We supply robot arms to machine builders, who fit them into loading and handling cells. They ask for an arm for 50 kg loads that stands between two machines and serves both.

1. A floor-standing six-axis robot arm; 1,000 a year.
2. Payload 50 kg, with its centre of mass up to 200 mm ahead of the tool face and 150 mm to the side.
3. Reach 2,061 mm, from the base's vertical axis to the wrist centre.
4. It must work all round its base, and also carry a load over its own top to a machine behind it without turning the base.
5. Wrist and forearm must enter a round machine opening of 300 mm to a depth of 800 mm, with no cables hanging along that length.
6. Speeds of at least 160°/s at base, shoulder and elbow, 220°/s at forearm roll and wrist bend, and 320°/s at the tool.
7. Return to a taught point within 0.1 mm.
8. Tool face to ISO 9409-1-80-6-M8.
9. Our customers' floor plates have eight M20 threads: four on a rectangle of 245 mm front to back by 385 mm across, four on one of 400 by 320 mm. Mass at most 650 kg.
10. Bring 24 signal conductors with earth, and two air lines with 3/8 inch couplings, from the base to the forearm's rear end.
11. The separate cabinet takes 4.5 kVA and feeds 400 V drives. On loss of power the arm must hold its load and keep its position data.
12. Indoor use at 0 to 45 °C in dust and oil mist; no grease may reach the handled parts.
13. The maker is a machine shop with its own sand foundry. It can cut gear teeth but not grind their flanks, and long pieces must be bored in fixtures on a gantry machine.

---

**What the load asks of each axis**

I call the axes S (base), L (shoulder), U (elbow), R (forearm roll), B (wrist bend) and T (tool). The wrist centre lies 175 mm behind the tool face, so the load's centre is 375 mm ahead of it and 150 mm aside.

- B and R: 50 × 9.81 × √(0.375² + 0.15²) = 198 N·m. The wrist's own 12 kg, about 0.08 m ahead, add 9, which makes 207 N·m.
- T: 50 × 9.81 × 0.15 = 74 N·m.
- L, stretched level: the load gives 491 N × 2.32 m = 1,139 N·m. Estimated link masses add (37 kg × 1.7 m + 75 × 0.95 + 125 × 0.35) × 9.81 = 1,745 N·m. Together about 2,880 N·m.
- U: 491 × 1.45 = 712 N·m from the load and about 350 N·m from the links, together about 1,060 N·m.
- S carries no weight, but at full stretch it turns 50 × 2.46² + 37 × 1.85² + 75 × 1.1² + 125 × 0.5² = 550 kg·m², the turret aside.

**Reach, and the way over the top**

The shoulder stands 145 mm ahead of the base axis and 540 mm up. The lower arm is 870 mm long, the forearm lies 210 mm above the elbow axis, and the wrist centre is 1,025 mm along it: 145 + 870 + √(210² + 1,025²) = 2,061 mm.

| Choice | Taken | Rejected | Why |
|---|---|---|---|
| Elbow drive | motor and reducer at the elbow | at the shoulder, with a parallelogram rod | The rod saves about 23 kg × 0.87 m × 9.81 = 200 N·m at L, 7%. But its links fall into line within half a turn, and U turns through 286° to fold forward and pass over the top. |
| Lower arm | one beam beside the elbow | a fork round it | Elbow and wrist motors would need a slot over 200 mm wide and about 300 mm deep between its sides, and the second side a bearing of its own. The offset beam bears (75 + 37 + 50) × 9.81 × 0.155 m = 246 N·m sideways, which is small. |
| Wrist motors | behind the elbow, shafts through the forearm | B and T motors in the wrist | Two motors of 4.5 kg each would ride at the far end, and would need cables along the forearm. |

The lower arm is a hollow ductile-iron casting with 14 mm walls, about 198 by 87 mm at mid-length. L's peak of 7,000 N·m over a section modulus of about 280,000 mm³ gives 25 MPa, so stiffness governs rather than strength.

**Six drives**

Cycloidal reducers carry their links on their own main bearings, so no joint needs another large one; B has a slim second bearing in the wrist's far cheek. S and R have hollow reducers, for the cables and for the wrist shafts.

| Axis | Motor | Whole ratio | Drive, rated / peak N·m | Needed to hold | Speed; motor speed |
|---|---|---|---|---|---|
| S | 3.7 kW | 120 | 1,950 / 4,800 | – | 180°/s; 3,600 rpm |
| L | 3.7 kW | 141 | 2,800 / 7,000 | 2,880 | 178°/s; 4,180 rpm |
| U | 1.3 kW | 141 | 990 / 2,700 | 1,060 | 178°/s; 4,180 rpm |
| R | 1 kW | 95 | 216 / 600 | 207 | 250°/s; 3,960 rpm |
| B | 1 kW | 97 | 216 / 600 | 207 | 250°/s; 4,040 rpm |
| T | 1 kW | 83 | 147 / 450 | 74 | 360°/s; 4,960 rpm |

At its peak S reaches full speed in 3.14 × 550 / 4,800 = 0.36 s. L and U fall 3% and 7% short of holding the stretched load on the motor for ever. A larger motor at U would load L further, so I keep both for now and let the brakes take over in long waits. The mean torque of their moves still has to be worked out; if it passes the ratings, both must grow.

**Two shafts inside the forearm**

B's drive is a tube of 30 mm outside and 16 mm inside; T's is a 14 mm shaft within it. A mitre pair turns B's drive into its reducer. T's goes through three bevel pairs and a shaft inclined by 37° in the side cover. R's turn adds to B's and T's, and B's to T's; the controller corrects for it.

On simple supports 784 mm apart, the inner shaft would whirl at about 2,800 rpm, and it runs at 3,500. Two bearings at the rear and a preloaded pair in front stiffen its ends and raise that to an estimated 5,000 rpm.

**Play, with teeth that are cut and not ground**

Each spur mesh has 0.05 mm of backlash. At S the motor's mesh gives 0.05 / 142.5 / 27.3 × 2,061 = 0.03 mm at full reach, and the centre gear's gives 0.05 / 61.25 / 27.3 × 2,061 = 0.06 mm. That is nearly the whole 0.1 mm, so gears are matched in pairs on a rolling tester, and the controller brings the arm to each taught point from one side. Shims set the bevel gears to their apexes.

**A full turn at the base, with a stop**

A fixed block of 28 mm and a dog of 29 mm, meeting at a radius of 225 mm, would cost about 15° of the circle. Instead the dog swings a lever by 18° either way onto a polyurethane pad, and S turns ±180°. L and U end on polyurethane buffers of 50 and 40 mm.

**Pieces, materials and processes**

| Pieces | Material | Process, and what it asks |
|---|---|---|
| Base | cast iron | sand cast, milled; 1 to 3° of draft |
| Turret, lower arm | ductile iron | sand cast with cores, milled |
| Elbow housing, forearm and its root, wrist body, covers | aluminium A356 | the same; light where the lever is long |
| Motor plate, nose ring | aluminium 6061 | milled; turned |
| Gears | 16MnCr5 | spur teeth hobbed, bevel teeth milled; case-hardened, fits ground |
| Long shafts, inclined shaft, wedge ring | 42CrMo4 | turned; the long shafts and the ring from tempered stock |
| Tool flange, stop lever and pivot, cable tube, cross housing and spacer | C45 | turned; lever laser-cut |
| Panel, guards, brackets, plates | S235 sheet | laser-cut, most bent once |
| Harness clamps, battery strap | DC01 sheet | laser-cut, formed, zinc-plated |

At 1,000 a year, patterns and core boxes pay for themselves; dies of this size would not. The lower arm's bores may lie within 0.15 mm, since it holds no gears; bores round gears get 0.06 or, over 100 mm, 0.08 mm. Lower arm and forearm are bored in fixtures on the gantry machine, and a trial piece has to show that it keeps these limits. Motors, reducers, bearings, seals, buffers and connectors are bought.

**Cables and grease**

The motors' leads and the user's lines enter by the rear panel and rise through a 62 mm tube in the S axis. Those for the elbow go on in one 50 mm sleeve over a post, round the turret and up the lower arm, and end behind the elbow. None runs along the forearm. Lip seals close each grease room where a shaft leaves it. A battery in the base keeps the encoders' data, and a second inlet lets a new one go on before the old comes off.

**Assembly and service**

The turret gets its S reducer upside down, then goes onto the base and is bolted from below. L reducer, motors and lower arm follow. The elbow is built on a bench with its U and R reducers. The long shafts enter the forearm through its nose, and their rear wheels go on from behind before the motor plate closes the case. Wrist, harness and panel come last. Each motor comes off with its pinion. Reamed home holes take a setting gauge at every axis.

**Check against the brief**

- Payload: missed so far, because the elbow housing's neck and the forearm's head lack fatigue strength (see the weak spots). By torque, T is met (74 of 147 N·m). R and B aren't shown: 207 of 216 leaves 4%, and motors are commonly rated at 40 °C, not 45, so their rating at that heat must be had from the maker, or larger motors fitted. L and U have the peak torque for moves, but their mean isn't shown, and they miss an endless motor-held stretch.
- Reach: met, 2,061 mm.
- All round and over the top: met; S ±180°, U −80° to +206°. Over an upright lower arm the forearm lies level to the rear at 180°, so thicker buffers may take up to 26° there.
- Opening: met; held straight, the wrist fits a circle of about 245 mm, and the slim length up to the elbow guard and harness is about 880 mm.
- Speeds: met, as in the table.
- 0.1 mm: to be tested.
- Tool face: met; six M8 on 80 mm, with an 8 mm dowel hole and a 50 mm bore. Floor plate: met; 22 mm holes on 245 × 385 and 400 × 320 mm. User lines: met; 24 poles with earth and two 3/8 inch couplings at each end.
- Mass: met, 570 of 650 kg.
- 4.5 kVA: to be tested. The motors' ratings add up to 11.7 kW, so the cycle's mean power counts. It has to be worked out before release, as L alone takes 2,880 × 3.11 = 9,000 W while it lifts the stretched load at full speed.
- Holding on power loss: every motor has a brake, whose torque must still be specified: at least 2,880 / 141 = 20 N·m at L and 1,060 / 141 = 7.5 at U; to be tested with the load. Position data: met by the battery; 4 Ah at under 1 mA last over 4,000 hours.
- Temperature, dust and grease: to be tested.

Weak spots, all still open: the forearm's cast head is estimated at 54 MPa in its corners at peak wrist torque, against a fatigue limit near 60, and higher at the edges of small screw holes. The elbow housing's neck is estimated at 80 MPa in compression at U's peak, and at up to ±60 when S reverses at its peak with the arm stretched. A crack in either would drop the load, so both castings need thicker walls there, and the head more metal round those holes. How much has to be worked out by calculating the stresses again for each new shape. Both must pass a fatigue test before release, the thicker head must still clear the wrist's fork, which leaves it only 2 mm in places, and the added weight widens L's and U's shortfall. The buffers are sized for peak torque, so a run into them at full speed counts as a crash. ISO 10218-1 asks mechanical stops to halt the arm at full speed with its rated load, and those of S, L and U miss that. At full stretch and speed S carries ½ × 550 × 3.14² = 2,710 J, and its peak torque of 4,800 N·m would need 32° to take that up. So the buffers' stroke, and the greater forces that a short stroke puts on dogs, lugs and lever, have to be worked out, and the stops tested before release. Thicker buffers may cost L and U some travel, while S's pads must be set back to keep its full turn. None of these changes is in the model yet: it still has the thinner walls in both castings, no added metal round the head's screw holes, and the stops sized for peak torque, with S's pads not set back. R, B and T have no buffers and rely on the controller. R and T can overrun without harm to the arm, but just past 125° B would drive the wrist body against the forearm's neck, so it needs a stop, which is yet to be designed.

design.py (build123d, millimetres) builds the pieces and their assembly, and ends with product, the parts list, where each made piece names the folder of its shop programs. Its other words: bodies: what moves as one, the first standing still; joins: how the copies of a body hold; joints: a tree, each at 0 in the pose drawn; flexible: thin and springy; stops: copies that meet at the end of a range; loops: pins that close a linkage; couples: gears, screws, belts and cables; followers: pushed along until they touch; cables: drawn only; order: each copy with the way it comes from, and how far; show: about six seconds of the product at work; stands: false if it is held, hung or bolted down; mounted: what a wall, door or bench holds; pushed: stays until it is moved on; yearly: how many are made in a year; spec: the ratings, loads, sizes and flows of such a product; drives: what moves each axis; tools: tool points with their payload; tolerances: datums, sizes and fits that matter, by piece. Part 1 of 4:

FILE: design.py
"""Six-axis handling robot: 50 kg payload, 2061 mm reach. Axes S, L, U, R, B and T, from the floor out."""

import math
from functools import cache
from typing import NamedTuple

from build123d import *


DRILL_POINT, TWIST_DRILL_POINT = 140, 118


# ---------------------------------------------------------------- kinds of size

class Side(NamedTuple):
    """A side from which a link is seen. A level is a coordinate along its axis; u and v are the other two, in the order x, y, z."""
    index: int
    sign: int
    frame: Location = Location()

    def at(self, level, u=0, v=0):
        point = [u, v]
        point.insert(self.index, level)
        return (self.frame * Pos(*point)).position

    @property
    def way(self):
        return self.at(self.sign) - self.at(0)

    @property
    def back(self):
        return self._replace(sign=-self.sign)

    def axis(self, u=0, v=0):
        return Axis(self.at(0, u, v), self.way)

    def plane(self, level, u=0, v=0, spin=0):
        return Plane(self.at(level, u, v), self.at(0, *polar(1, spin)) - self.at(0), self.way)

    def place(self, level, u=0, v=0, spin=0):
        return self.plane(level, u, v, spin).location


class Facing(NamedTuple):
    """A face milled flat at a level, within an outline and through a height; the island inside it is left alone."""
    name: str
    side: Side
    level: float
    outline: list
    island: list = ()
    height: float = 9


class Seat(NamedTuple):
    """A round recess from its mouth to its floor. A fit has a lead-in; a spigot of the given diameter is left standing."""
    name: str
    side: Side
    d: float
    mouth: float
    floor: float
    at: tuple = (0, 0)
    fit: bool = False
    spigot: float = 0


class Holes(NamedTuple):
    """Like holes: drill, flat (counterbores and spot faces), ream or tap. finish: how deep the reamer or tap goes; point: the drill's angle."""
    name: str
    side: Side
    kind: str
    d: float
    mouth: float
    depth: float
    spots: list
    finish: float = 0
    point: float = DRILL_POINT


class BackFaces(NamedTuple):
    """Spot faces on the far side of a flange, cut from its rim by a T-slot cutter."""
    name: str
    side: Side
    d: float
    level: float
    width: float
    spots: list


class Groove(NamedTuple):
    """A snap ring's groove in a bore on the axis, from a level outward."""
    name: str
    side: Side
    d: float
    level: float
    width: float


class Screws(NamedTuple):
    """ISO 4762 screws with their heads toward a side: they bear at the level seat, and their thread starts at the level joint."""
    size: int
    length: int
    side: Side
    seat: float
    joint: float
    spots: list

    def about(self, u, v):
        return self._replace(spots=moved(self.spots, u, v))

    def places(self):
        return [self.side.place(self.seat, *spot) for spot in self.spots]

    def clear(self, name, from_back=False):
        side, mouth = (self.side.back, self.joint) if from_back else (self.side, self.seat)
        return Holes(name, side, "drill", CLEARANCE[self.size], mouth, abs(self.seat - self.joint) + BREAK_OUT, self.spots)

    def sunk(self, name, mouth):
        return Holes(name, self.side, "flat", COUNTERBORE[self.size], mouth, abs(mouth - self.seat), self.spots)

    def tapped(self, name, through=0, spare=2):
        """spare: pitches of thread beyond the screw's tip, and of drilled hole beyond the thread."""
        thread = math.ceil((through or self.length - abs(self.seat - self.joint)) + spare * PITCH[self.size])
        return Holes(name, self.side, "tap", self.size, self.joint, math.ceil(thread + spare * PITCH[self.size]), self.spots, thread)

    def threads(self):
        end = self.joint - self.side.sign * self.tapped("").finish
        return [thread(self.size, self.side.at(self.joint, *spot), self.side.at(end, *spot)) for spot in self.spots]


class Dowel(NamedTuple):
    """A diamond pin that clocks a screwed joint about its pilot. It is pressed half-way into a face at the level joint, and stands out toward a side."""
    d: float
    length: float
    side: Side
    joint: float
    spot: tuple

    def place(self):
        outward = self.side.at(0, *self.spot)
        return Plane(self.side.at(self.joint - self.side.sign * self.length / 2, *self.spot), outward, self.side.way).location

    def tight(self, u=0, v=0):
        return Holes("dowel hole", self.side, "ream", self.d, self.joint, self.length / 2 + 1, moved([self.spot], u, v), self.length / 2)

    def loose(self):
        return Holes("dowel hole", self.side.back, "ream", self.d + DOWEL_PLAY, self.joint, self.length / 2 + 2, [self.spot], self.length / 2 + 1)


class Buffer(NamedTuple):
    """A round polyurethane buffer on a stud."""
    d: float
    height: float
    stud: int
    stud_length: float

    def tapped(self, side, level, spot):
        return Screws(self.stud, self.stud_length, side, level, level, [spot]).tapped("buffer thread")


class Round(NamedTuple):
    """A turned piece: corners (diameter, z) of its outside and of its bore, with z rising."""
    outside: list
    inside: list = ()


class Gear(NamedTuple):
    module: float
    teeth: int

    @property
    def r(self):
        return self.module * self.teeth / 2

    @property
    def tip(self):
        return self.module * (self.teeth + 2)


class Key(NamedTuple):
    """A parallel key to DIN 6885 on a shaft of diameter d, sunk into it by depth."""
    d: float
    width: float
    height: float
    depth: float
    length: float

    @property
    def top(self):
        return self.d / 2 - self.depth + self.height


class Spur(NamedTuple):
    """A spur gear: its blank, its teeth over a span of z, and the keyway in its bore over another."""
    blank: Round
    gear: Gear
    span: tuple
    key: Key = None
    keyway: tuple = ()


class Bevel(NamedTuple):
    """A straight bevel gear below its apex at the origin; back: from the apex to its far end. shank and socket are lands (diameter, z of the end)
    from there, ahead of hub and bore. The keyway ends at a z."""
    gear: Gear
    cone: float
    face: float
    back: float
    hub: float
    bore: float
    key: Key = None
    keyway: float = 0
    shank: list = ()
    socket: list = ()

    @property
    def reach(self):
        return self.gear.r / math.sin(math.radians(self.cone))

    @property
    def toe(self):
        return self.point(self.gear.module).Z * (1 - self.face / self.reach)

    def point(self, height, across=0):
        """On the heel, so high above the pitch cone."""
        cos, sin = polar(1, self.cone)
        return Vector(self.reach * sin + height * cos, across, height * sin - self.reach * cos)


class Bearing(NamedTuple):
    number: int
    bore: float
    d: float
    width: float
    kind: str = ""

    @property
    def journal(self):
        return self.bore + JOURNAL

    @property
    def seat(self):
        return self.d - SEAT_FIT


class Motor(NamedTuple):
    """A servomotor on z = 0 with its shaft toward -z: flange, pilot, screws, then the lengths of frame, brake, encoder and shaft.
    plug: thread, diameter and length of its power plug."""
    square: float
    flange: float
    pilot: float
    circle: float
    screw: int
    frame: float
    brake: float
    encoder: float
    shaft: float
    key: Key
    end_screw: int
    plug: tuple

    def screws(self, side, level, length, spin=0):
        return Screws(self.screw, length, side, level + side.sign * self.flange, level, ring(self.circle, 4, 45 + spin))


class Reducer(NamedTuple):
    """A cycloidal reducer with its output face at a level, toward a side. lip, flange, carrier, length and gears are depths from that face.
    grease_way: diameter and place of a way through its carrier."""
    side: Side
    face: float
    output_d: float
    body_d: float
    flange_d: float
    pilot_d: float
    bore: float
    lip: float
    flange: tuple
    carrier: float
    length: float
    pins: int = 0
    sun: Gear = None
    planet: Gear = None
    gears: tuple = ()
    grease_way: tuple = ()

    def level(self, depth):
        return self.face - self.side.sign * depth

    @property
    def seat(self):
        return self.level(self.flange[1])

    @property
    def ratio(self):
        return 1 + self.pins * self.planet.teeth / self.sun.teeth

    def screws(self, size, length, spots):
        return Screws(size, length, self.side, self.level(self.flange[0]), self.seat, spots)


class Angle(NamedTuple):
    """Sheet bent square along x over a span. The foot lies on z = 0 and the wall on y = 0; corners and holes are (x, distance from the heel)."""
    thickness: float
    span: tuple
    foot: list
    wall: list
    foot_holes: list
    wall_holes: list = ()


class Saddle(NamedTuple):
    """A strap over a room of this span and height, with a screw hole in each foot."""
    thickness: float
    width: float
    span: float
    height: float
    crown: float
    length: float
    holes: float
    hole: float


def polar(r, angle):
    return r * math.cos(math.radians(angle)), r * math.sin(math.radians(angle))


def ring(circle, count, first=0):
    return [polar(circle / 2, first + 360 * k / count) for k in range(count)]


def clusters(r, *spread):
    """Screws on the three posts of a carrier, which stand between its cranks."""
    return [polar(r, crank + 60 + angle) for crank in CRANK_ANGLES for angle in spread]


def moved(points, u, v):
    return [(p[0] + u, p[1] + v, *p[2:]) for p in points]


def oblong(u0, u1, v0, v1, r=0):
    return [(u0, v0, r), (u1, v0, r), (u1, v1, r), (u0, v1, r)]


def square(size, r=0, spin=0):
    return [(*corner, r) for corner in ring(size * math.sqrt(2), 4, 45 + spin)]


def steps(start, *lands):
    """Corners of a stepped shaft or bore from z = start; each land is (diameter, z of its end)."""
    ends = [start] + [z for _, z in lands]
    return [corner for (d, z), before in zip(lands, ends) for corner in ((d, before), (d, z))]


def thread(d, start, end, male=False, pitch=None):
    return {"male": male, "d": d, "pitch": pitch or PITCH[d], "from": list(start), "to": list(end)}


def home_hole(side, mouth, *spot, d=6, depth=8):
    """Each axis has a reamed hole in both its links; a setting gauge enters the pair only at the axis's home position."""
    return Holes("home hole", side, "ream", d, mouth, depth, [spot], depth)


def end_thread(side, end):
    return Holes("end thread", side, "tap", 4, end, 15, [(0, 0)], 13)


# ---------------------------------------------------------------- sizes

FRONT, REAR, LEFT, RIGHT, TOP, UNDER = Side(0, 1), Side(0, -1), Side(1, 1), Side(1, -1), Side(2, 1), Side(2, -1)

SHOULDER = (145, 540)
ARM_LENGTH, ELBOW_OFFSET, FOREARM_LENGTH, FLANGE_REACH = 870, 210, 1025, 175
LEAN, RISE, BEND = 28, 11, 104
S_RANGE, L_RANGE, U_RANGE, R_RANGE, B_RANGE, T_RANGE = (-180, 180), (-90, 135), (-80, 206), (-360, 360), (-125, 125), (-360, 360)
OVERRUN = 2  # from a range's end to its buffer
ARM_TOP, ELBOW_HUB, WRIST_CENTRE = (0, ARM_LENGTH), (0, -ELBOW_OFFSET), (FOREARM_LENGTH, 0)

CHEEK = Pos(SHOULDER[0], 0, SHOULDER[1])
ARM = CHEEK * Rot(0, -LEAN, 0)
ARM_END = ARM * Pos(0, 0, ARM_LENGTH)
KNUCKLE = ARM_END * Rot(0, LEAN - RISE, 0)
ELBOW = KNUCKLE * Pos(0, 0, ELBOW_OFFSET)
HEAD = ELBOW * Pos(FOREARM_LENGTH, 0, 0)
WRIST = HEAD * Rot(0, BEND, 0)

# Shop standards
DRAFT, STOCK, LEAD_IN, BREAK_OUT = 1.5, 3, 0.5, 2
SLIP, PRESS, RUN, KEY_ROOM = 0.04, 0.03, 0.1, 0.2
BACKLASH, BEVEL_BACKLASH = 0.025, 0.04  # off each tooth, so twice that in a mesh; mating gears are matched on a rolling tester, as their flanks are cut and not ground
JOURNAL, HUB_FIT, SEAT_FIT = 0.006, 0.01, 0.01  # a k5 journal over its size; a g6 shaft in a keyed hub, and a pressed outer ring's seat, under theirs
SEAT_PLAY = 0.02  # the H7 seat in a hollow reducer's carrier over its size: it slides onto the centre gear's bearing
WIDE_PILOT = 0.04  # a wide pilot bore is cut to the middle of H8
BORED_POSITION, MILLED_POSITION, ARM_POSITION = 0.06, 0.08, 0.15  # the zone that an axis lies in: of a bore, of a pilot over 100, and in the lower arm, which holds no gears
END_PLAY, DOWEL_PLAY, DOWEL_PRESS = 0.5, 0.05, 0.02  # behind a floating bearing; round a dowel in the piece that comes off; a diamond pin's shank over its size
PITCH = {3: 0.5, 4: 0.7, 5: 0.8, 6: 1, 8: 1.25, 10: 1.5, 12: 1.75, 16: 2, 17: 1, 20: 1.5, 23: 1, 25: 1.5, 40: 1.5}
CLEARANCE = {3: 3.4, 4: 4.5, 5: 5.5, 6: 6.6, 8: 9, 10: 11, 12: 13.5, 16: 17.5, 20: 22}
COUNTERBORE = {5: 10, 6: 11, 8: 15, 10: 18, 12: 20, 16: 26, 20: 40}
SCREW_HEADS = {3: (5.5, 2.5), 4: (7, 3), 5: (8.5, 4), 6: (10, 5), 8: (13, 6), 10: (16, 8), 12: (18, 10), 16: (24, 14), 20: (30, 17)}
THIN, THICK, STOUT, HEEL = 2, 4, 6, 2.25  # sheet, and the outside radius of a bend in thicknesses

# Bought units
CRANK_ANGLES, S_DRAIN_ANGLE, R_DRAIN_ANGLE = (30, 150, 270), 122, 52
S_REDUCER = Reducer(UNDER, 210, 260, 310, 368, 310, 80, lip=8, flange=(26, 44), carrier=66, length=82, pins=56, sun=Gear(2.5, 49), planet=Gear(2.5, 23), gears=(68, 82),
                    grease_way=(8, polar(100, S_DRAIN_ANGLE)))
L_REDUCER = Reducer(RIGHT, -97, 250, 284, 325, 284, 54, lip=8, flange=(47, 75), carrier=122, length=125, pins=40, sun=Gear(1.5, 18), planet=Gear(1.5, 63), gears=(4, 18))
U_REDUCER = Reducer(RIGHT, -130, 160, 190, 222, 190, 40, lip=8, flange=(22, 40), carrier=78, length=80, pins=40, sun=Gear(1, 18), planet=Gear(1, 63), gears=(3, 14))
R_REDUCER = Reducer(FRONT, 305, 120, 148, 181, 148, 34, lip=6, flange=(25, 43), carrier=72, length=86, pins=52, sun=Gear(1.25, 41), planet=Gear(1.25, 26), gears=(74, 84),
                    grease_way=(6, polar(46, R_DRAIN_ANGLE)))
B_REDUCER = Reducer(RIGHT, -96, 100, 112, 133, 84, 17, lip=4, flange=(28, 40), carrier=34, length=52, grease_way=(8, (0, 0)))
T_REDUCER = B_REDUCER._replace(side=FRONT, face=162)
WRIST_REDUCTION = 57
SEAL_WIDTH, CORD, PILOT_HEIGHT = 6, 2, 3
GREASE_PLUG, WRIST_PLUG, TUBE_RETAINER, CONE_POINT = (10, 10), (6, 6), (5, 10), 1.9

BIG_MOTOR = Motor(180, 18, 114.3, 200, 12, frame=125, brake=45, encoder=45, shaft=55, key=Key(35, 10, 8, 5, 36), end_screw=8, plug=(40, 46, 90))
MID_MOTOR = Motor(130, 12, 110, 145, 8, frame=110, brake=38, encoder=35, shaft=40, key=Key(24, 8, 7, 4, 22), end_screw=6, plug=(23, 28, 42))
SMALL_MOTOR = Motor(90, 8, 80, 100, 6, frame=85, brake=30, encoder=24, shaft=30, key=Key(16, 5, 5, 3, 14), end_screw=5, plug=MID_MOTOR.plug)
ENCODER_THREAD, PLUG_GRIP, ENCODER_PLUG = 17, 8, (21, 28)  # M17 round connector; those for power are M40 and M23

# Lip seals close every grease room where a shaft or the wrist's far cheek leaves it; the small open bearings run in that grease
SEALED, ANGULAR = "ball bearing {}-2RS", "angular-contact ball bearing {} A, for pairing, C 5.8 kN, C0 3 kN"
CENTRE_BEARING, R_REAR_BEARING, R_FRONT_BEARING = Bearing(6818, 90, 115, 13, SEALED), Bearing(6909, 45, 68, 12, SEALED), Bearing(6807, 35, 47, 7, SEALED)
TUBE_REAR_BEARING, TUBE_FRONT_BEARING = Bearing(6805, 25, 37, 7), Bearing(6907, 35, 55, 10, SEALED)
SHAFT_REAR_BEARING, STEADY_BEARING, MITRE_BEARING = Bearing(608, 8, 22, 7), Bearing(6701, 12, 18, 4, SEALED), Bearing(7001, 12, 28, 8, ANGULAR)
WRIST_BEARING, CHEEK_BEARING = Bearing(6901, 12, 24, 6), Bearing(6810, 50, 65, 7, SEALED)
TUBE_SEAL, L_SEAL, U_SEAL, NOSE_CAP, WINDOW_CAP = (70, 90, 10), (50, 72, 10), (36, 52, 7), (55, 6), (22, 4)
ROOT_SEAL, HEAD_SEAL, CHEEK_SEAL, SHAFT_REAR_SEAL, SHAFT_FRONT_SEAL = (30, 42, 7), (35, 47, 7), (52, 62, 7), (12, 19, 3), (14, 22, 3)
CENTRE_KEY, R_KEY, TUBE_KEY, SHAFT_KEY, T_KEY = Key(96, 12, 8, 5, 20), Key(45, 8, 5, 3, 16), Key(25, 5, 3, 1.9, 14), Key(12, 4, 4, 2.5, 12), Key(10, 3, 3, 1.8, 14)
SLEEVE_KEY = TUBE_KEY._replace(d=MITRE_BEARING.d)
SHIM = 0.5  # each bevel gear is set to its apex by a shim, chosen from 0.3 to 0.7
BEVEL_SHIM, TUBE_SHIM, END_WASHER = (12, 18, SHIM), (45, 55, SHIM), (4.3, 16, 3)
CIRCLIP, SNAP_RING, GROOVE_ROOM = (33, 40, 1.5), (21.2, 24.8, 1.2), 0.1
TUBE_NUT, SHAFT_NUT, SHAFT_NUT_PITCH = (25, 38, 7), (10, 16, 5), 0.75
MAIN_DOWEL, DOWEL, SIDE_DOWEL = (10, 24), (6, 16), (4, 10)
L_BUFFER, U_BUFFER = Buffer(50, 20, 10, 16), Buffer(40, 20, 8, 14)  # at the drives' peak torque they bear 17 and 11 MPa

# Screwed joints between the links and their reducers: class 12.9, with liquid gasket on the faces that close a grease room
S_CARRIER_SCREWS = Screws(16, 50, UNDER, 186, S_REDUCER.face, clusters(105, -18, 0, 18))
S_CASE_SCREWS = S_REDUCER.screws(12, 35, ring(340, 16, 16))
L_CASE_SCREWS = L_REDUCER.screws(12, 45, ring(304, 20, 9))
L_INNER_SCREWS = Screws(16, 40, RIGHT, -111, L_REDUCER.face, clusters(86, -11, 11))
L_OUTER_SCREWS = Screws(12, 35, RIGHT, -111, L_REDUCER.face, clusters(112, -32, -16, 0, 16, 32))
U_CARRIER_SCREWS = Screws(10, 25, RIGHT, -141, U_REDUCER.face, clusters(49, 0) + clusters(69, -27, -9, 9, 27))
U_CASE_SCREWS = U_REDUCER.screws(8, 35, ring(206, 18, 10))
R_CASE_SCREWS = R_REDUCER.screws(6, 35, ring(164, 12, 15))._replace(seat=285)
R_CARRIER_SCREWS = Screws(8, 30, FRONT, 322, R_REDUCER.face, clusters(46, -21, 0, 21))
FOREARM_SCREWS = Screws(6, 25, FRONT, 422, 410, ring(139, 12, 15))
B_CASE_SCREWS = B_REDUCER.screws(5, 20, ring(122, 12, 15))
B_OUTPUT_SCREWS = Screws(5, 16, RIGHT, -103, B_REDUCER.face, ring(88, 16))
COVER_SCREWS = Screws(6, 20, RIGHT, -81, -73, ring(156, 12, 15))
T_CASE_SCREWS = T_REDUCER.screws(5, 20, ring(122, 12, 15))
T_PLUG = Screws(*GREASE_PLUG, FRONT, T_REDUCER.face, T_REDUCER.face, [(0, 0)])
FLANGE_SCREWS = Screws(5, 16, FRONT, 169, T_REDUCER.face, ring(66, 12, 15))

# One dowel in each of those joints
S_CARRIER_DOWEL, S_CASE_DOWEL = Dowel(*MAIN_DOWEL, TOP, S_REDUCER.face, polar(105, 56)), Dowel(*MAIN_DOWEL, UNDER, S_REDUCER.seat, polar(170, 27))
L_CASE_DOWEL, L_CARRIER_DOWEL = Dowel(*MAIN_DOWEL, RIGHT, L_REDUCER.seat, (152, 0)), Dowel(*MAIN_DOWEL, LEFT, L_REDUCER.face, polar(114, 47))
U_CASE_DOWEL, U_CARRIER_DOWEL = Dowel(*DOWEL, RIGHT, U_REDUCER.seat, (103, 0)), Dowel(*DOWEL, LEFT, U_REDUCER.face, polar(58, 73))
R_CASE_DOWEL, R_CARRIER_DOWEL = Dowel(*DOWEL, FRONT, R_REDUCER.seat, (82, 0)), Dowel(*DOWEL, REAR, R_REDUCER.face, polar(46, 7))
FOREARM_DOWEL, COVER_DOWEL = Dowel(*DOWEL, FRONT, FOREARM_SCREWS.joint, (68, 0)), Dowel(*DOWEL, RIGHT, COVER_SCREWS.joint, (78, 0))
B_CASE_DOWEL, B_CARRIER_DOWEL = Dowel(*SIDE_DOWEL, RIGHT, B_REDUCER.seat, (58, 0)), Dowel(*SIDE_DOWEL, LEFT, B_REDUCER.face, (34, 0))
T_CASE_DOWEL, T_CARRIER_DOWEL = Dowel(*SIDE_DOWEL, FRONT, T_REDUCER.seat, (-58, 0)), Dowel(*SIDE_DOWEL, REAR, T_REDUCER.face, (0, -43))

# Base
FOOT_TOP, FOOT_PARTING, DECK_TOP, BOX_TOP, BOX_HALF, BOX_FRONT, PANEL_FACE, BOX_WALL = 33, 25, 215, 243, 130, -215, -390, 16
FOOT_CORNER = [(205, 85, 30), (227, 125, 30), (227, 187, 25), (189, 225, 25), (118, 225, 30), (78, 205, 30)]
DRUM = [(0, FOOT_PARTING), (191, FOOT_PARTING), (181, DECK_TOP, 8), (140, DECK_TOP), (138, DECK_TOP + STOCK), (0, DECK_TOP + STOCK)]
DRUM_ROOM = [(0, -STOCK), (168, -STOCK), (160, 183, 25), (30, 183), (30, DECK_TOP + STOCK), (0, DECK_TOP + STOCK)]
RIB_REACH, RIB_HALF, RIB_TOP = 214, 17, 186
BOX_ROOM = [(PANEL_FACE - 12, 43), (-120, 43), (-120, 183), (BOX_FRONT - BOX_WALL, 183, 8), (BOX_FRONT - BOX_WALL, 203, 8), (-360, 203, 8), (-372, 223, 8), (PANEL_FACE - 12, 223)]
BOX_STEP = 203
ANCHOR_SEAT, WASHER = 30, (21, 37, 3)
ANCHOR_SCREWS = Screws(20, 36, TOP, ANCHOR_SEAT + 2 * WASHER[2], 0, [p[:2] for p in oblong(-122.5, 122.5, -192.5, 192.5) + oblong(-200, 200, -160, 160)])
PANEL_BACK, PANEL = PANEL_FACE - THICK, oblong(-124, 124, 27, 239, 8)
PANEL_SCREWS = Screws(6, 16, REAR, PANEL_BACK, PANEL_FACE, [(y, z) for y in (-100, 0, 100) for z in (35, 231)])
# The turret's dog swings the stop lever over, so that S passes 180 degrees either way, and lays it flat on a pad
LEVER_AT, LEVER_SEAT, LEVER_LENGTH, LEVER_HALF, LEVER_EYE, LEVER_THICK, LEVER_SWING, PIVOT_D = (-345, 0), 234, 136, 14, 48, 25, 18, 25
STOP_PAD, STOP_PAD_AT = (80, LEVER_THICK, 20), 78
LEVER_STOPS = [Side(1, -way, Pos(*LEVER_AT) * Rot(0, 0, way * LEVER_SWING) * Pos(0, way * (LEVER_HALF + STOP_PAD[2]))) for way in (1, -1)]
LEVER_POCKET = [(*tuple(stop.at(0, station))[:2], 10) for stop in LEVER_STOPS for station in (-19, 165)[::stop.sign]]
LEVER_EARS = [[(*tuple(stop.at(stop.sign * depth, station))[:2], r) for station, depth, r in oblong(32, 121, -28, STOCK, 5)] for stop in LEVER_STOPS]
PIVOT = Round(steps(-22, (20 + PRESS, 0), (PIVOT_D - 2 * RUN, LEVER_THICK + 1), (34, LEVER_THICK + 4)))
S_DRAIN, S_PLUG = Side(0, 1, Rot(0, 0, S_DRAIN_ANGLE)), (182, 0, 197)
S_HOME, FLOOR_PINS = polar(199, -45), [(168, -184), (-168, 184)]
TUBE_ENDS, TUBE_BORE = (185, 350), 62
CABLE_TUBE = Round(steps(TUBE_ENDS[0], (70 + 2 * PRESS, S_REDUCER.face), (74, 330), (TUBE_SEAL[0], TUBE_ENDS[1])), steps(TUBE_ENDS[0], (TUBE_BORE, TUBE_ENDS[1])))
CABLE_BUSH = [(29, -10), (TUBE_BORE / 2, -10), (TUBE_BORE / 2, 0), (34, 0), (34, 3), (29, 3, 2.5)]
EARTH_SCREW, LUG_BARREL = Screws(6, 10, UNDER, S_CARRIER_SCREWS.seat - 1, S_CARRIER_SCREWS.seat, [polar(80, 150)]), (9, 14)
BASE_CUTS = [
    Facing("floor face", UNDER, 0, oblong(-235, 235, -235, 235)),
    Holes("locating holes", UNDER, "ream", 16, 0, 20, FLOOR_PINS, 18),
    S_CARRIER_SCREWS.sunk("carrier screw seats", 180),
    Holes("earth seat", UNDER, "flat", COUNTERBORE[16], 180, EARTH_SCREW.joint - 180, EARTH_SCREW.spots), EARTH_SCREW.tapped("earth thread"),
    Seat("deck", TOP, 290, DECK_TOP + STOCK, DECK_TOP),
    Seat("reducer pilot", TOP, S_REDUCER.output_d + WIDE_PILOT, DECK_TOP, S_REDUCER.face, fit=True),
    Seat("cable tube bore", TOP, 70, S_REDUCER.face, 181, fit=True),
    S_CARRIER_SCREWS.clear("carrier screw holes", from_back=True), S_CARRIER_DOWEL.tight(),
    Holes("grease way", TOP, "drill", S_REDUCER.grease_way[0], S_REDUCER.face, 12, S_REDUCER.grease_way[1:]),
    Holes("grease outlet", S_DRAIN, "tap", GREASE_PLUG[0], S_PLUG[0], 92, [S_PLUG[1:]], 13, TWIST_DRILL_POINT),
    home_hole(TOP, RIB_TOP, *S_HOME, depth=14),
    Holes("anchor seats", TOP, "flat", COUNTERBORE[20], ANCHOR_SEAT + 10, 10, ANCHOR_SCREWS.spots),
    Holes("anchor holes", TOP, "drill", CLEARANCE[20], ANCHOR_SEAT, ANCHOR_SEAT + BREAK_OUT, ANCHOR_SCREWS.spots),
    Facing("lever pocket", TOP, LEVER_SEAT, LEVER_POCKET, height=30),
    Holes("pivot hole", TOP, "ream", 20, LEVER_SEAT, 24, [LEVER_AT], 23),
    Facing("panel face", REAR, PANEL_FACE, oblong(-140, 140, 15, 253)),
    PANEL_SCREWS.tapped("panel threads"),
]

# Rear panel and what it carries
MAIN_SOCKET_AT, MAIN_SOCKET, MAIN_WINDOW = (0, 80), (140, 44, 28), (112, 36)  # 24 B multi-pole housing
MAIN_SOCKET_SCREWS = Screws(4, 10, REAR, PANEL_BACK - 5, PANEL_BACK, [p[:2] for p in oblong(-65, 65, -16, 16)])
USER_THREAD, AIR_THREAD, PANEL_USER_AT, PANEL_AIR_AT = 25, 20, (72, 132), [(-50, 132), (-86, 132)]
LOCK_NUT = 3.5
HATCH_AT, HATCH, BATTERY_COVER = (0, 187), (190, 58), (220, 74)
HATCH_SCREWS = Screws(4, 8, REAR, PANEL_BACK - THICK, PANEL_BACK, [p[:2] for p in oblong(-103, 103, -25, 25)]).about(*HATCH_AT)
RELIEF_SCREWS = Screws(6, 10, REAR, PANEL_BACK, PANEL_FACE, [(-16, 138), (16, 138)])
BOARD_AT, BOARD, BOARD_HOLES, SPACER = (45, 187), (90, 50, 1.6), [p[:2] for p in oblong(-40, 40, -20, 20)], 8
BOARD_INLETS, BOARD_OUTLET = [(-34, -6), (-34, 7)], (15, -15)
BOARD_SCREWS = Screws(3, 6, FRONT, PANEL_BACK + SPACER + BOARD[2], PANEL_BACK + SPACER, BOARD_HOLES).about(*BOARD_AT)
BATTERY_AT, BATTERY = (-58, 187), (30, 52, 16)
BATTERY_STRAP = Saddle(1, 20, span=BATTERY[0], height=BATTERY[2], crown=2, length=66, holes=52, hole=CLEARANCE[4])
BATTERY_SCREWS = Screws(4, 5, FRONT, PANEL_BACK + BATTERY_STRAP.thickness, PANEL_BACK, ring(BATTERY_STRAP.holes, 2)).about(*BATTERY_AT)

# Turret
S_PINION_GEAR, S_WHEEL_GEAR, S_MOTOR_ANGLE, S_MOTOR_FACE, L_MOTOR_FACE = Gear(2.5, 26), Gear(2.5, 114), 140, 372, 52
S_MOTOR_AT = polar(S_PINION_GEAR.r + S_WHEEL_GEAR.r, S_MOTOR_ANGLE)
S_MOTOR_SCREWS = BIG_MOTOR.screws(TOP, S_MOTOR_FACE, 35, S_MOTOR_ANGLE).about(*S_MOTOR_AT)
L_MOTOR_SCREWS = BIG_MOTOR.screws(LEFT, L_MOTOR_FACE, 30).about(*SHOULDER)
TURRET_DISC = [(0, 251), (183, 251), (184, 246), (204.5, 246, 4), (205, 262, 100), (204.5, 279, 8), (177, 279, 6), (171, 333, 20), (62, 334), (58, 348, 3), (0, 348)]
TURRET_SLOPE, SLOPE_ARC = [(120, 270), (195, 270), (195, 280), (162, 341, 24), (120, 341)], 92
GEAR_ROOM = [(0, 238), (151, 238), (151, 320, 8), (41, 320), (41, 352), (0, 352)]
PINION_ROOM = [(0, 290), (46, 290, 6), (70, 338, 8), (70, 354, 6), (53, 354), (53, 380), (0, 380)]
MOTOR_HOUSING = [(272, 116, 40), (335, 184, 32), (S_MOTOR_FACE + STOCK, 184, 32)]  # level, size, corner
CHEEK_DRUM = [(0, -25), (175, -25), (176, 0), (174, 48, 16), (128, 50), (126, L_MOTOR_FACE + STOCK), (0, L_MOTOR_FACE + STOCK)]
CHEEK_ROOM = [(0, -26), (138, -26), (138, 31), (118, 31), (116, 26), (86, 26), (84, 31), (26, 31), (26, 58), (0, 58)]
CHEEK_WEB, WEB_FACES = [(66, 300), (150, 264), (228, 264, 6), (245, 282, 12), (246, 314, 20), (234, 352, 30), (332, 484, 30), (308, 570), (66, 480)], (-19, 42)
BUTTRESS, BUTTRESS_AT, BUTTRESS_HALF = [(20, 300), (140, 300), (140, 335, 10), (46, 425), (20, 425)], 110, 12
LIFTING_LUG, LUG_FACES, LUG_EYE = [(150, 690), (250, 660), (248, 750, 10), (220, 755, 8), (205, 748, 8), (180, 762, 10), (152, 762, 10)], (22, 40), (177, 745)
L_HOME = math.dist(LUG_EYE, SHOULDER)  # a pin through the eye enters the arm's dog at L = 9 degrees
PAD_X, PAD_FACE, PAD_COVER, PAD_MIDDLE = 110, 213, (26, 62), 301
DECK_SIDE, DECK_LEVELS = [(135, 218, 8), (85, 218, 8), (85, 184, 8), (-85, 184, 8), (-85, 218, 8), (-135, 218, 8)], (262, 342)
PAD_SCREWS = [Screws(8, 16, side, side.sign * (PAD_FACE + THICK), side.sign * PAD_FACE, [(x, PAD_MIDDLE + z) for x in (-PAD_X, PAD_X) for z in (-20, 20)]) for side in (RIGHT, LEFT)]
RIM_LUG, RIM_LUG_ANGLE = ([(170, -52), (226, -16, 12), (226, 16, 12), (170, 52)], (262, 276)), -45
STOP_DOG = [(190, -27), (238, -10, 3), (238, 10, 3), (190, 27)], (247, 277)
BRACKET_SEAT, POST_LUG = 335, oblong(-204, -140, 262, 340, 8)
BRACKET_SCREWS = Screws(8, 16, TOP, BRACKET_SEAT + STOUT, BRACKET_SEAT, [(-PAD_X, -138), (-PAD_X, -163), (-181, -42), (-159, -42)])
DOG_HALF, HEEL_REACH = 21, 134  # the arm's dog meets the front buffer, and the heel on its rear edge the rear one
L_REAR_STOP, L_FRONT_STOP = L_STOPS = [(Side(0, sign, CHEEK * Rot(0, end - sign * OVERRUN, 0)), -sign * (reach + L_BUFFER.height), spot)
                                       for sign, end, reach, spot in zip((1, -1), L_RANGE, (HEEL_REACH, DOG_HALF), ((-152, 214), (-5, 222)))]
STOP_LUG, STOP_LUG_FACES, PEDESTAL = [(L_FRONT_STOP[1], 182), (100, 172), (104, 226), (66, 248, 14), (L_FRONT_STOP[1], 248, 3)], (-30, 20), 50
S_NIPPLE, L_NIPPLE = (340, -70, -95), (L_MOTOR_FACE, SHOULDER[0], SHOULDER[1] + 112)
TURRET_CUTS = [
    Seat("S reducer face", UNDER, 374, 246, S_REDUCER.seat),
    Seat("S reducer pilot", UNDER, S_REDUCER.pilot_d + WIDE_PILOT, S_REDUCER.seat, 294, fit=True),
    Seat("centre bearing seat", UNDER, CENTRE_BEARING.d, 320, 333 + END_PLAY, fit=True),
    Seat("centre bearing relief", UNDER, 104, 333 + END_PLAY, 335),
    Seat("tube seal seat", UNDER, TUBE_SEAL[1], 335, 349, fit=True),
    S_CASE_SCREWS.tapped("S case threads"), S_CASE_DOWEL.tight(),
    home_hole(TOP, 280, *S_HOME, depth=36),
    Facing("S motor face", TOP, S_MOTOR_FACE, moved(square(185, spin=S_MOTOR_ANGLE), *S_MOTOR_AT)),
    Seat("S motor pilot", TOP, BIG_MOTOR.pilot, S_MOTOR_FACE, 352, S_MOTOR_AT, fit=True),
    S_MOTOR_SCREWS.tapped("S motor threads"),
    Facing("bracket seat", TOP, BRACKET_SEAT, oblong(-142, -92, -230, -118, 10)),
    Facing("post seat", TOP, BRACKET_SEAT, oblong(-214, -138, -72, 6, 10), height=45),
    BRACKET_SCREWS.tapped("bracket threads"),
    Holes("S nipple seat", TOP, "flat", 16, S_NIPPLE[0] + 3, 3, [S_NIPPLE[1:]]),
    Holes("S grease inlet", TOP, "tap", 6, S_NIPPLE[0], 22, [S_NIPPLE[1:]], 10),
    Seat("L reducer face", RIGHT, 354, -25, L_REDUCER.seat, SHOULDER),
    Seat("L reducer pilot", RIGHT, L_REDUCER.pilot_d + WIDE_PILOT, L_REDUCER.seat, 29, SHOULDER, fit=True),
    L_CASE_SCREWS.about(*SHOULDER).tapped("L case threads"), L_CASE_DOWEL.tight(*SHOULDER),
    Seat("L motor face", LEFT, 260, L_MOTOR_FACE + STOCK, L_MOTOR_FACE, SHOULDER),
    Seat("L motor pilot", LEFT, BIG_MOTOR.pilot, L_MOTOR_FACE, 45, SHOULDER, fit=True),
    Seat("L seal seat", LEFT, L_SEAL[1], 45, 34, SHOULDER, fit=True),
    Seat("L shaft way", LEFT, 60, 34, 28, SHOULDER),
    L_MOTOR_SCREWS.tapped("L motor threads", spare=1.5),
    Holes("L grease inlet", LEFT, "tap", 6, L_MOTOR_FACE, 25, [L_NIPPLE[1:]], 10),
    home_hole(LEFT, LUG_FACES[1], *LUG_EYE, d=14, depth=20),
    Holes("lug thread", LEFT, "tap", 8, LUG_FACES[1], 24, [(221, 721)], 21),
    *[Facing("shipping pad", s.side, s.joint, oblong(x - 27, x + 27, 250, 350, 10), height=45) for s in PAD_SCREWS for x in (-PAD_X, PAD_X)],
    *[s.tapped("shipping pad threads") for s in PAD_SCREWS],
    *[L_BUFFER.tapped(*stop) for stop in L_STOPS],
]

# Lower arm. Rows: z along it; rear and front edges in x; outer face, widest line and inner face in y; how far the outer corners lie in; outer and inner corner radii
ARM_PARTING, ARM_WALL, ARM_CROWN, ARM_PAD = -142, 14, 60, -198
ARM_ROWS = [(0, -174, 174, -136, -78, -30, 28, 10, 3), (45, -168, 168, -143, -80, -30, 26, 11, 3), (90, -149, 150, -167, -89, -30, 19, 14, 3),
            (135, -123, 127, -189, -107, -31, 10, 18, 8), (180, -107, 114, -195, -128, -38, 5, 21, 16), (235, -101, 108, -195, -140, -55, 3, 22, 21),
            (300, -99, 105, -195, -142, -74, 3, 22, 22), (370, -103, 99, -195, -142, -94, 3, 22, 22), (440, -110, 88, -195, -142, -108, 3, 22, 22),
            (510, -113, 80, -195, -142, -113, 3, 22, 21), (580, -112, 77, -195, -142, -114, 3, 22, 20), (650, -109, 76, -195, -142, -114, 3, 22, 19),
            (720, -107, 81, -195, -142, -113, 3, 22, 16), (790, -110, 99, -195, -142, -110, 3, 22, 9)]
ARM_HEAD_ROWS = [ARM_ROWS[-1], (830, -118, 115, -178, -142, -109, 2, 17, 4), (ARM_LENGTH, -123, 123, -161, -142, -108, 1, 12, 3)]
ARM_HOLLOW, CORE_HOLES, CORE_HOLE_D = ARM_ROWS[4:-1], [(0, 340), (-17, 630)], 64
SHOULDER_RIM = [(0, -40), (177, -40, 2), (177.5, -22), (0, -22)]
SHOULDER_DISH = [(0, -122), (128, -122, 4), (140, -200), (0, -200)]
SHOULDER_ROOM = [(0, -94), (121, -94), (121, -89), (141, -89), (141, -63), (161, -63), (161, -20), (0, -20)]
TOP_RIM = [(0, -125), (117, -125), (116.5, -101), (0, -101)]
TOP_DISH = [(0, -150), (92, -150, 4), (106, -200), (0, -200)]
TOP_ROOM = [(0, -127), (76, -127), (77, -122), (93, -122), (94, -115), (109, -115), (110, -99), (0, -99)]
ARM_HEEL = oblong(-HEEL_REACH, -92, 192, 236, 6), (-188, -126)
ARM_DOG = [(-DOG_HALF, 194, 5), (DOG_HALF + 0.5, 194, 5), (DOG_HALF + 0.5, 251, 5), (-2, 251, 5)], (-64, 19)  # its back is cut away to pass over the harness
DOG_ROOT = oblong(-34, 34, 170, 262, 14)
HARNESS_D, SLEEVE, SQUEEZE = 50, (60, 90), 2
CLAMP = Saddle(THIN, 40, span=SLEEVE[0] - SQUEEZE, height=SLEEVE[0] - SQUEEZE, crown=(SLEEVE[0] - SQUEEZE) / 2, length=104, holes=86, hole=CLEARANCE[6])
ARM_CLAMPS = [(4, 208), (-20, 490)]
ARM_CLAMP_SCREWS = Screws(6, 16, RIGHT, ARM_PAD - 2 * THIN, ARM_PAD, [p for at in ARM_CLAMPS for p in moved(ring(CLAMP.holes, 2), *at)])
SHEET_CLAMP_SCREWS = Screws(6, 8, TOP, THIN, 0, ring(CLAMP.holes, 2))
PLATE_SCREWS = Screws(6, 12, RIGHT, ARM_PAD - THIN, ARM_PAD, [(-60, 285), (62, 285), (-72, 590), (28, 590)])
L_PLUG, U_PLUG = (-121, 0, -52), (-149, 0, ARM_LENGTH - 30)
# The lower arm and the forearm are longer than the machining centre travels, and are bored in fixtures on the gantry router
ARM_CUTS = [
    Seat("shoulder rim", LEFT, 376, -22, -25),
    Seat("L flange room", LEFT, 330, -25, -63),
    Seat("L screw room", LEFT, 330, -63, -66),
    Seat("L case room", LEFT, 290, -66, -89),
    Seat("L lip room", LEFT, 290, -89, -92),
    Seat("L reducer pilot", LEFT, L_REDUCER.output_d + WIDE_PILOT, -92, L_REDUCER.face, fit=True),
    Seat("L shaft end room", LEFT, 40, L_REDUCER.face, -106),
    Seat("elbow rim", LEFT, 250, -101, -104, ARM_TOP),
    Seat("U flange room", LEFT, 226, -104, -118, ARM_TOP),
    Seat("U case room", LEFT, 194, -118, -125, ARM_TOP),
    Seat("U reducer pilot", LEFT, U_REDUCER.output_d, -125, U_REDUCER.face, ARM_TOP, fit=True),
    Seat("U shaft end room", LEFT, 30, U_REDUCER.face, -137, ARM_TOP),
    L_CARRIER_DOWEL.tight(), U_CARRIER_DOWEL.tight(*ARM_TOP),
    home_hole(LEFT, ARM_DOG[1][1], 0, L_HOME, d=8, depth=14), home_hole(REAR, -123, -135, ARM_LENGTH),
    L_INNER_SCREWS.sunk("L inner counterbores", -124), L_INNER_SCREWS.clear("L inner holes"),
    L_OUTER_SCREWS.sunk("L outer counterbores", -124), L_OUTER_SCREWS.clear("L outer holes"),
    U_CARRIER_SCREWS.about(*ARM_TOP).sunk("U counterbores", -152), U_CARRIER_SCREWS.about(*ARM_TOP).clear("U holes"),
    Holes("L plug seat", RIGHT, "flat", 20, -124, 3, [L_PLUG[1:]]), Holes("L grease outlet", RIGHT, "tap", 10, L_PLUG[0], 26, [L_PLUG[1:]], 13),
    Holes("U plug seat", RIGHT, "flat", 18, -152, 3, [U_PLUG[1:]]), Holes("U grease outlet", RIGHT, "tap", 10, U_PLUG[0], 21, [U_PLUG[1:]], 13),
    Holes("harness bosses", RIGHT, "flat", 26, ARM_PAD - 4, 4, ARM_CLAMP_SCREWS.spots + PLATE_SCREWS.spots),
    ARM_CLAMP_SCREWS.tapped("clamp threads", through=18), PLATE_SCREWS.tapped("plate threads", through=18),
]

# Elbow housing: x along the forearm, from above the U axis
WRIST_PINION_GEAR, R_WHEEL_GEAR, B_WHEEL_GEAR, T_WHEEL_GEAR = Gear(2, 20), Gear(2, 56), Gear(2, 34), Gear(2, 29)
WRIST_MOTOR_ANGLES = (-55, 180, 38)
WRIST_MOTORS_AT = [polar(WRIST_PINION_GEAR.r + wheel.r, angle) for wheel, angle in zip((R_WHEEL_GEAR, B_WHEEL_GEAR, T_WHEEL_GEAR), WRIST_MOTOR_ANGLES)]
WRIST_MOTOR_FACE, CASE_BACK, CASE_FRONT, U_MOTOR_FACE, SHAFT_REAR_AT = 50, 78, 232, -28, 67
SLANT = U_RANGE[1] - 180
SLANT_FRAME = Pos(0, 0, -ELBOW_OFFSET) * Rot(0, SLANT, 0)
SLANTED, SLANTED_LEFT = Side(0, 1, SLANT_FRAME), Side(1, 1, SLANT_FRAME)
GEAR_CASE = [(-100, 80, 32), (-100, -48, 40), (0, -122, 60), (100, -118, 36), (100, 80, 26), (0, 82, 200)]
CASE_INSIDE = [(-91, 71, 23), (-91, -33, 40), (4, -105, 30), (91, -102, 30), (91, 71, 17)]  # its floor, which the neck carries, is twice as thick as its walls
CASE_ROOMS = [(CASE_BACK - STOCK, 144), (163, CASE_FRONT - 12)]
CASE_NOSE = [(0, 200), (98, 200), (97, 240, 40), (91, 258), (91, R_REDUCER.seat + STOCK), (0, R_REDUCER.seat + STOCK)]
NOSE_ROOM = [(0, 140), (27, 140), (27, 170), (71, 170), (71, 268), (0, 268)]
U_DRUM = [(0, -93), (117, -93), (118, -60, 6), (108, -56, 6), (107, -36, 6), (88, -33), (87, U_MOTOR_FACE + STOCK), (0, U_MOTOR_FACE + STOCK)]
U_ROOM = [(0, -95), (92, -95), (92, -51), (18, -51), (18, -22), (0, -22)]
# The neck is a box, blended into the gear case, with two pockets that open toward the left
NECK_END, NECK_FLOOR = 60, -30
NECK, NECK_SPAN = [(41.5, -62, 8), (144.5, -62, 8), (146, 0, 200), (144.5, NECK_END + STOCK, 8), (41.5, NECK_END + STOCK, 8), (40, 0, 200)], (20, 235)
NECK_POCKETS = [[(58, 87, 8), (130, 87, 12), (130, 152, 10), (58, 117, 10)], [(20, 0, 8), (104, 0, 8), (104, 34, 3), (130, 34, 8), (130, 73, 12), (62, 73, 20), (20, 96, 8)]]
NECK_GUSSETS = [([(50, 34), (80, -58), (112, 8, 30), (136, 34)], -56, -38), ([(-30, 96), (4, 115.5, 20), (40, 112, 18), (60, 180), (80, 180), (80, 60)], -81, -44)]
NECK_FOOT = [(-10, -50), (50, -50), (50, 40), (43, 40), (36, -30, 30)]  # over the rear gusset, the neck's wall flares into the drum
NECK_RIB, NECK_RIB_FACES = [(54, 60), (100, 40), (118, 230, 10), (54, 230)], (-84, -50)
GUARD_FACE, GUARD_LUG, GUARD_LUG_FACES = 182, oblong(140, 182, 204, 268, 8), (-166, -50)
FOLDED = Side(2, -1, SLANT_FRAME * Rot(0, -17, 0))  # toward the arm's front edge when U is folded down
U_STOPS = [(SLANTED.back, 140, (-141, 238)), (FOLDED, 101, (198, -141))]
STOP_FOOT, STOP_FOOT_FACES = [(178, 101, 4), (219, 101, 4), (240, 170), (200, 170)], (-162, -120)
TOP_LUGS = [(oblong(143, 170, 60, 190, 8), 42), (oblong(206, 234, 60, 156, 8), 48)]
COWL, COWL_ARC = [(98, -50), (110, -50), (110, 46, 5), (98, 46, 5)], 100
WRIST_MOTOR_SCREWS = Screws(6, 20, REAR, WRIST_MOTOR_FACE - SMALL_MOTOR.flange, WRIST_MOTOR_FACE, [p for at in WRIST_MOTORS_AT for p in moved(ring(SMALL_MOTOR.circle, 4, 45), *at)])
MOTOR_PLATE_SCREWS = Screws(6, 35, REAR, 57, CASE_BACK, [(-72, 70), (-15, 73), (59, 73), (90, -16), (48, -111), (-30, -87), (-72, -56)])
MOTOR_PLATE_DOWELS = [(-45, 72), (-52, -71)]
U_MOTOR_SCREWS = MID_MOTOR.screws(LEFT, U_MOTOR_FACE, 25, -SLANT).about(*ELBOW_HUB)
GUARD_SCREWS = Screws(6, 16, SLANTED, GUARD_FACE + STOUT, GUARD_FACE, [(-120, 228), (-144, 256), (-120, 256)])
TOP_GUARD_BOSS, TOP_GUARD_PAD = -101, -99  # as cast, and milled into the case's wall: the lower arm sweeps past the guard and its screws
TOP_GUARD_SCREWS = Screws(6, 16, RIGHT, TOP_GUARD_PAD - THICK, TOP_GUARD_PAD, [(125, 38), (160, 38)])
PLUG_GUARD_SCREWS = Screws(6, 12, SLANTED_LEFT, NECK_END + THIN, NECK_END, [(137, 50), (137, 130)])
R_NIPPLE, U_NIPPLE = (80, 110, 0), (U_MOTOR_FACE, *moved([polar(78, 180 - SLANT)], *ELBOW_HUB)[0])
ELBOW_CUTS = [
    Seat("U reducer face", RIGHT, 238, -93, U_REDUCER.seat, ELBOW_HUB),
    Seat("U reducer pilot", RIGHT, U_REDUCER.pilot_d + WIDE_PILOT, U_REDUCER.seat, -51, ELBOW_HUB, fit=True),
    Seat("U reducer floor", RIGHT, U_REDUCER.pilot_d, -51, -49, ELBOW_HUB),
    U_CASE_SCREWS.about(*ELBOW_HUB).tapped("U case threads"), U_CASE_DOWEL.tight(*ELBOW_HUB),
    Facing("top guard pad", RIGHT, TOP_GUARD_SCREWS.joint, oblong(105, 180, 20, 70, 10)),
    TOP_GUARD_SCREWS.tapped("top guard threads"),
    Seat("U motor face", LEFT, 180, U_MOTOR_FACE + STOCK, U_MOTOR_FACE, ELBOW_HUB),
    Seat("U motor pilot", LEFT, MID_MOTOR.pilot, U_MOTOR_FACE, -34, ELBOW_HUB, fit=True),
    Seat("U seal seat", LEFT, U_SEAL[1], -34, -43, ELBOW_HUB, fit=True),
    Seat("U shaft way", LEFT, 42, -43, -51, ELBOW_HUB),
    U_MOTOR_SCREWS.tapped("U motor threads", spare=1.5),
    Holes("U grease inlet", LEFT, "tap", 6, U_NIPPLE[0], 24, [U_NIPPLE[1:]], 10),
    home_hole(REAR, -117.5, -75, ELBOW_HUB[1]), home_hole(LEFT, 96.5, 238, 0),
    Facing("plug guard seat", SLANTED_LEFT, NECK_END, oblong(98, 152, 12, 158, 10), height=45),
    PLUG_GUARD_SCREWS.tapped("plug guard threads"),
    Seat("R reducer face", FRONT, 186, 286, R_REDUCER.seat),
    Seat("R reducer pilot", FRONT, R_REDUCER.pilot_d, R_REDUCER.seat, 217, fit=True),
    Seat("R bearing seat", FRONT, R_REAR_BEARING.d, 163, 150 - END_PLAY, fit=True),
    Seat("R hub way", FRONT, 62, 150 - END_PLAY, 143),
    R_CASE_SCREWS.tapped("R case threads"), R_CASE_DOWEL.tight(),
    Facing("motor plate face", REAR, CASE_BACK, [(-103, 88), (-103, -46.2), (4, -125.4), (104, -125.4), (104, 88)]),
    Holes("grease way to the R reducer", REAR, "drill", 12, CASE_ROOMS[0][1], 22, [(0, 55)]),
    MOTOR_PLATE_SCREWS.tapped("motor plate threads"),
    Holes("dowel holes", REAR, "ream", DOWEL[0], CASE_BACK, 10, MOTOR_PLATE_DOWELS, 10),
    GUARD_SCREWS.tapped("guard threads"),
    *[Holes("threads for a user's valves", TOP, "tap", 8, lug[2][1], 20, moved(ring(50, 2, 90), (lug[0][0] + lug[1][0]) / 2, 0), 16) for lug, _ in TOP_LUGS],
    *[U_BUFFER.tapped(*stop) for stop in U_STOPS],
    Holes("nipple seat", TOP, "flat", 16, R_NIPPLE[0] + 6, 6, [R_NIPPLE[1:]]),
    Holes("grease inlet", TOP, "tap", 6, R_NIPPLE[0], 15, [R_NIPPLE[1:]], 12),
]

MOTOR_PLATE_CUTS = [
    *[Seat("pinion way", REAR, 48, WRIST_MOTOR_FACE, CASE_BACK + 1, at) for at in WRIST_MOTORS_AT],
    *[Seat("motor pilot", REAR, SMALL_MOTOR.pilot, WRIST_MOTOR_FACE, 54, at, fit=True) for at in WRIST_MOTORS_AT],
    WRIST_MOTOR_SCREWS.tapped("motor threads"),
    MOTOR_PLATE_SCREWS.sunk("counterbores", WRIST_MOTOR_FACE), MOTOR_PLATE_SCREWS.clear("screw holes"),
    Seat("shaft bearing seat", FRONT, SHAFT_REAR_BEARING.d, CASE_BACK, SHAFT_REAR_AT - 2 * END_PLAY, fit=True),
    Holes("dowel holes", FRONT, "ream", DOWEL[0] + DOWEL_PLAY, CASE_BACK, 11, MOTOR_PLATE_DOWELS, 9),
]
NOSE_RING = Round([(181, 280), (181, 286), (160, 296), (156, 302)], steps(280, (R_REDUCER.body_d + 0.2, 302)))

# Forearm
ROOT = [(0, 298), (71, 298), (71, 396, 4), (76, 400), (76, FOREARM_SCREWS.joint + STOCK), (0, FOREARM_SCREWS.joint + STOCK)]
ROOT_ROOM = [(0, 296), (18, 296), (18, 325), (62, 325, 6), (62, 375), (55, 385), (55, 415), (0, 415)]
ROOT_RIB, ROOT_PAD, SPIGOT_D = [(308, 60), (312, 75), (402, 75), (402, 60)], oblong(340, 386, -16, 16, 10), 116
R_DRAIN, R_PLUG, ROOT_SEAL_AT = Side(1, 1, Rot(R_DRAIN_ANGLE, 0, 0)), (71, 314, 0), 323
ROOT_CUTS = [
    Seat("rear face", REAR, 150, 298, 301),
    Seat("reducer pilot", REAR, R_REDUCER.output_d, 301, R_REDUCER.face, fit=True),
    Seat("front face", FRONT, 160, FOREARM_SCREWS.joint + STOCK, FOREARM_SCREWS.joint),
    Seat("forearm pilot", FRONT, SPIGOT_D + WIDE_PILOT, FOREARM_SCREWS.joint, 403, fit=True),
    R_CARRIER_SCREWS.sunk("carrier screw seats", 327), R_CARRIER_SCREWS.clear("carrier screw holes", from_back=True),
    FOREARM_SCREWS.tapped("forearm threads"), FOREARM_DOWEL.tight(), R_CARRIER_DOWEL.tight(),
    Seat("seal seat", FRONT, ROOT_SEAL[1], 325, ROOT_SEAL_AT - ROOT_SEAL[2], fit=True),
    Holes("grease way", REAR, "drill", R_REDUCER.grease_way[0], R_REDUCER.face, 9, R_REDUCER.grease_way[1:]),
    Holes("grease outlet", R_DRAIN, "tap", GREASE_PLUG[0], R_PLUG[0], 33, [R_PLUG[1:]], 13, TWIST_DRILL_POINT),
    home_hole(LEFT, 75, 318, 0),
]
HEAD_R, NOSE, HEAD_SIDE = 35, FOREARM_LENGTH + 36, 36
FOREARM = [(0, 402), (61, 402), (61, 407), (76, 407), (76, 423.5), (63, 423.5), (45, 560, 200), (44, 850, 300), (39, 905), (33, 945, 60), (33, 962), (HEAD_R, 977), (HEAD_R, NOSE + STOCK), (0, NOSE + STOCK)]
FOREARM_ROOM = [(0, 400), (50, 400), (50, 450), (37, 560), (36, 850), (30, 905), (20, 940), (20, 980), (24, 985), (24, NOSE + 5), (0, NOSE + 5)]
FOREARM_RIB, FOREARM_RIBS, RIB_THICK = [(420, 58), (420, 75), (432, 74), (552, 44), (552, 42)], 6, 8
FOREARM_BOSSES, BOSS_HALF = [[(552, 28), (598, 58, 20), (618, 58, 20), (668, 28)], [(774, 28), (792, 61, 10), (812, 61, 10), (836, 28)]], 13
HEAD_BARREL = [(0, B_REDUCER.seat - STOCK), (66.5, B_REDUCER.seat - STOCK), (66.5, -41, 3), (42, -37, 8), (34, -26, 8), (34, HEAD_SIDE + STOCK), (0, HEAD_SIDE + STOCK)]
# A gusset ties the B reducer's flange to the neck, so that the wrist's moments bypass the barrel's thin wall
HEAD_GUSSET, HEAD_GUSSET_HALF = [(865, 20, 22), (975, -58, 22), (1045, -58, 22), (1045, 20, 22)], 32
HEAD_ROOM = [(0, -62), (24, -62), (23, 0), (0, 0)]
CROSS_BEARINGS_AT, CHEEK_BEARING_AT, CROSS_TOP = (22, 45), 46, 53  # back to back, so that their lines of load lie 35 apart
CROSS_WEB = CROSS_BEARINGS_AT[0] + MITRE_BEARING.width, CROSS_BEARINGS_AT[1]
CROSS_HOUSING = Round(steps(CROSS_BEARINGS_AT[0], (35 - HUB_FIT, HEAD_SIDE), (CHEEK_SEAL[0], CHEEK_BEARING_AT), (CHEEK_BEARING.journal, CROSS_TOP)),
                      steps(CROSS_BEARINGS_AT[0], (MITRE_BEARING.d, CROSS_WEB[0]), (24, CROSS_WEB[1]), (MITRE_BEARING.d, CROSS_TOP)))
CROSS_SPACER = Round(steps(CROSS_WEB[0], (17, CROSS_WEB[1])), steps(CROSS_WEB[0], (12.1, CROSS_WEB[1])))
CROSS_SCREWS = Screws(4, 25, LEFT, CROSS_TOP, HEAD_SIDE, ring(42, 4, 45))
# From the wrist's centre. Two cone-point screws wedge a ring against the tube's locating bearing, and that against its shim
TUBE_FRONT_AT, HEAD_SEAL_AT, RETAINER_AT, HEAD_PLUG = -46, -58, -30, (HEAD_R - 0.5, FOREARM_LENGTH + 15, 0)
RETAINER_TIP = HEAD_R - TUBE_RETAINER[1] + CONE_POINT - TUBE_RETAINER[0] / 2
WEDGE_RING = Round([(54.9, TUBE_FRONT_AT + TUBE_FRONT_BEARING.width), *[(d, RETAINER_AT + RETAINER_TIP - d / 2) for d in (54.9, 50.5)]], steps(TUBE_FRONT_AT + TUBE_FRONT_BEARING.width, (46, RETAINER_AT + RETAINER_TIP - 50.5 / 2)))
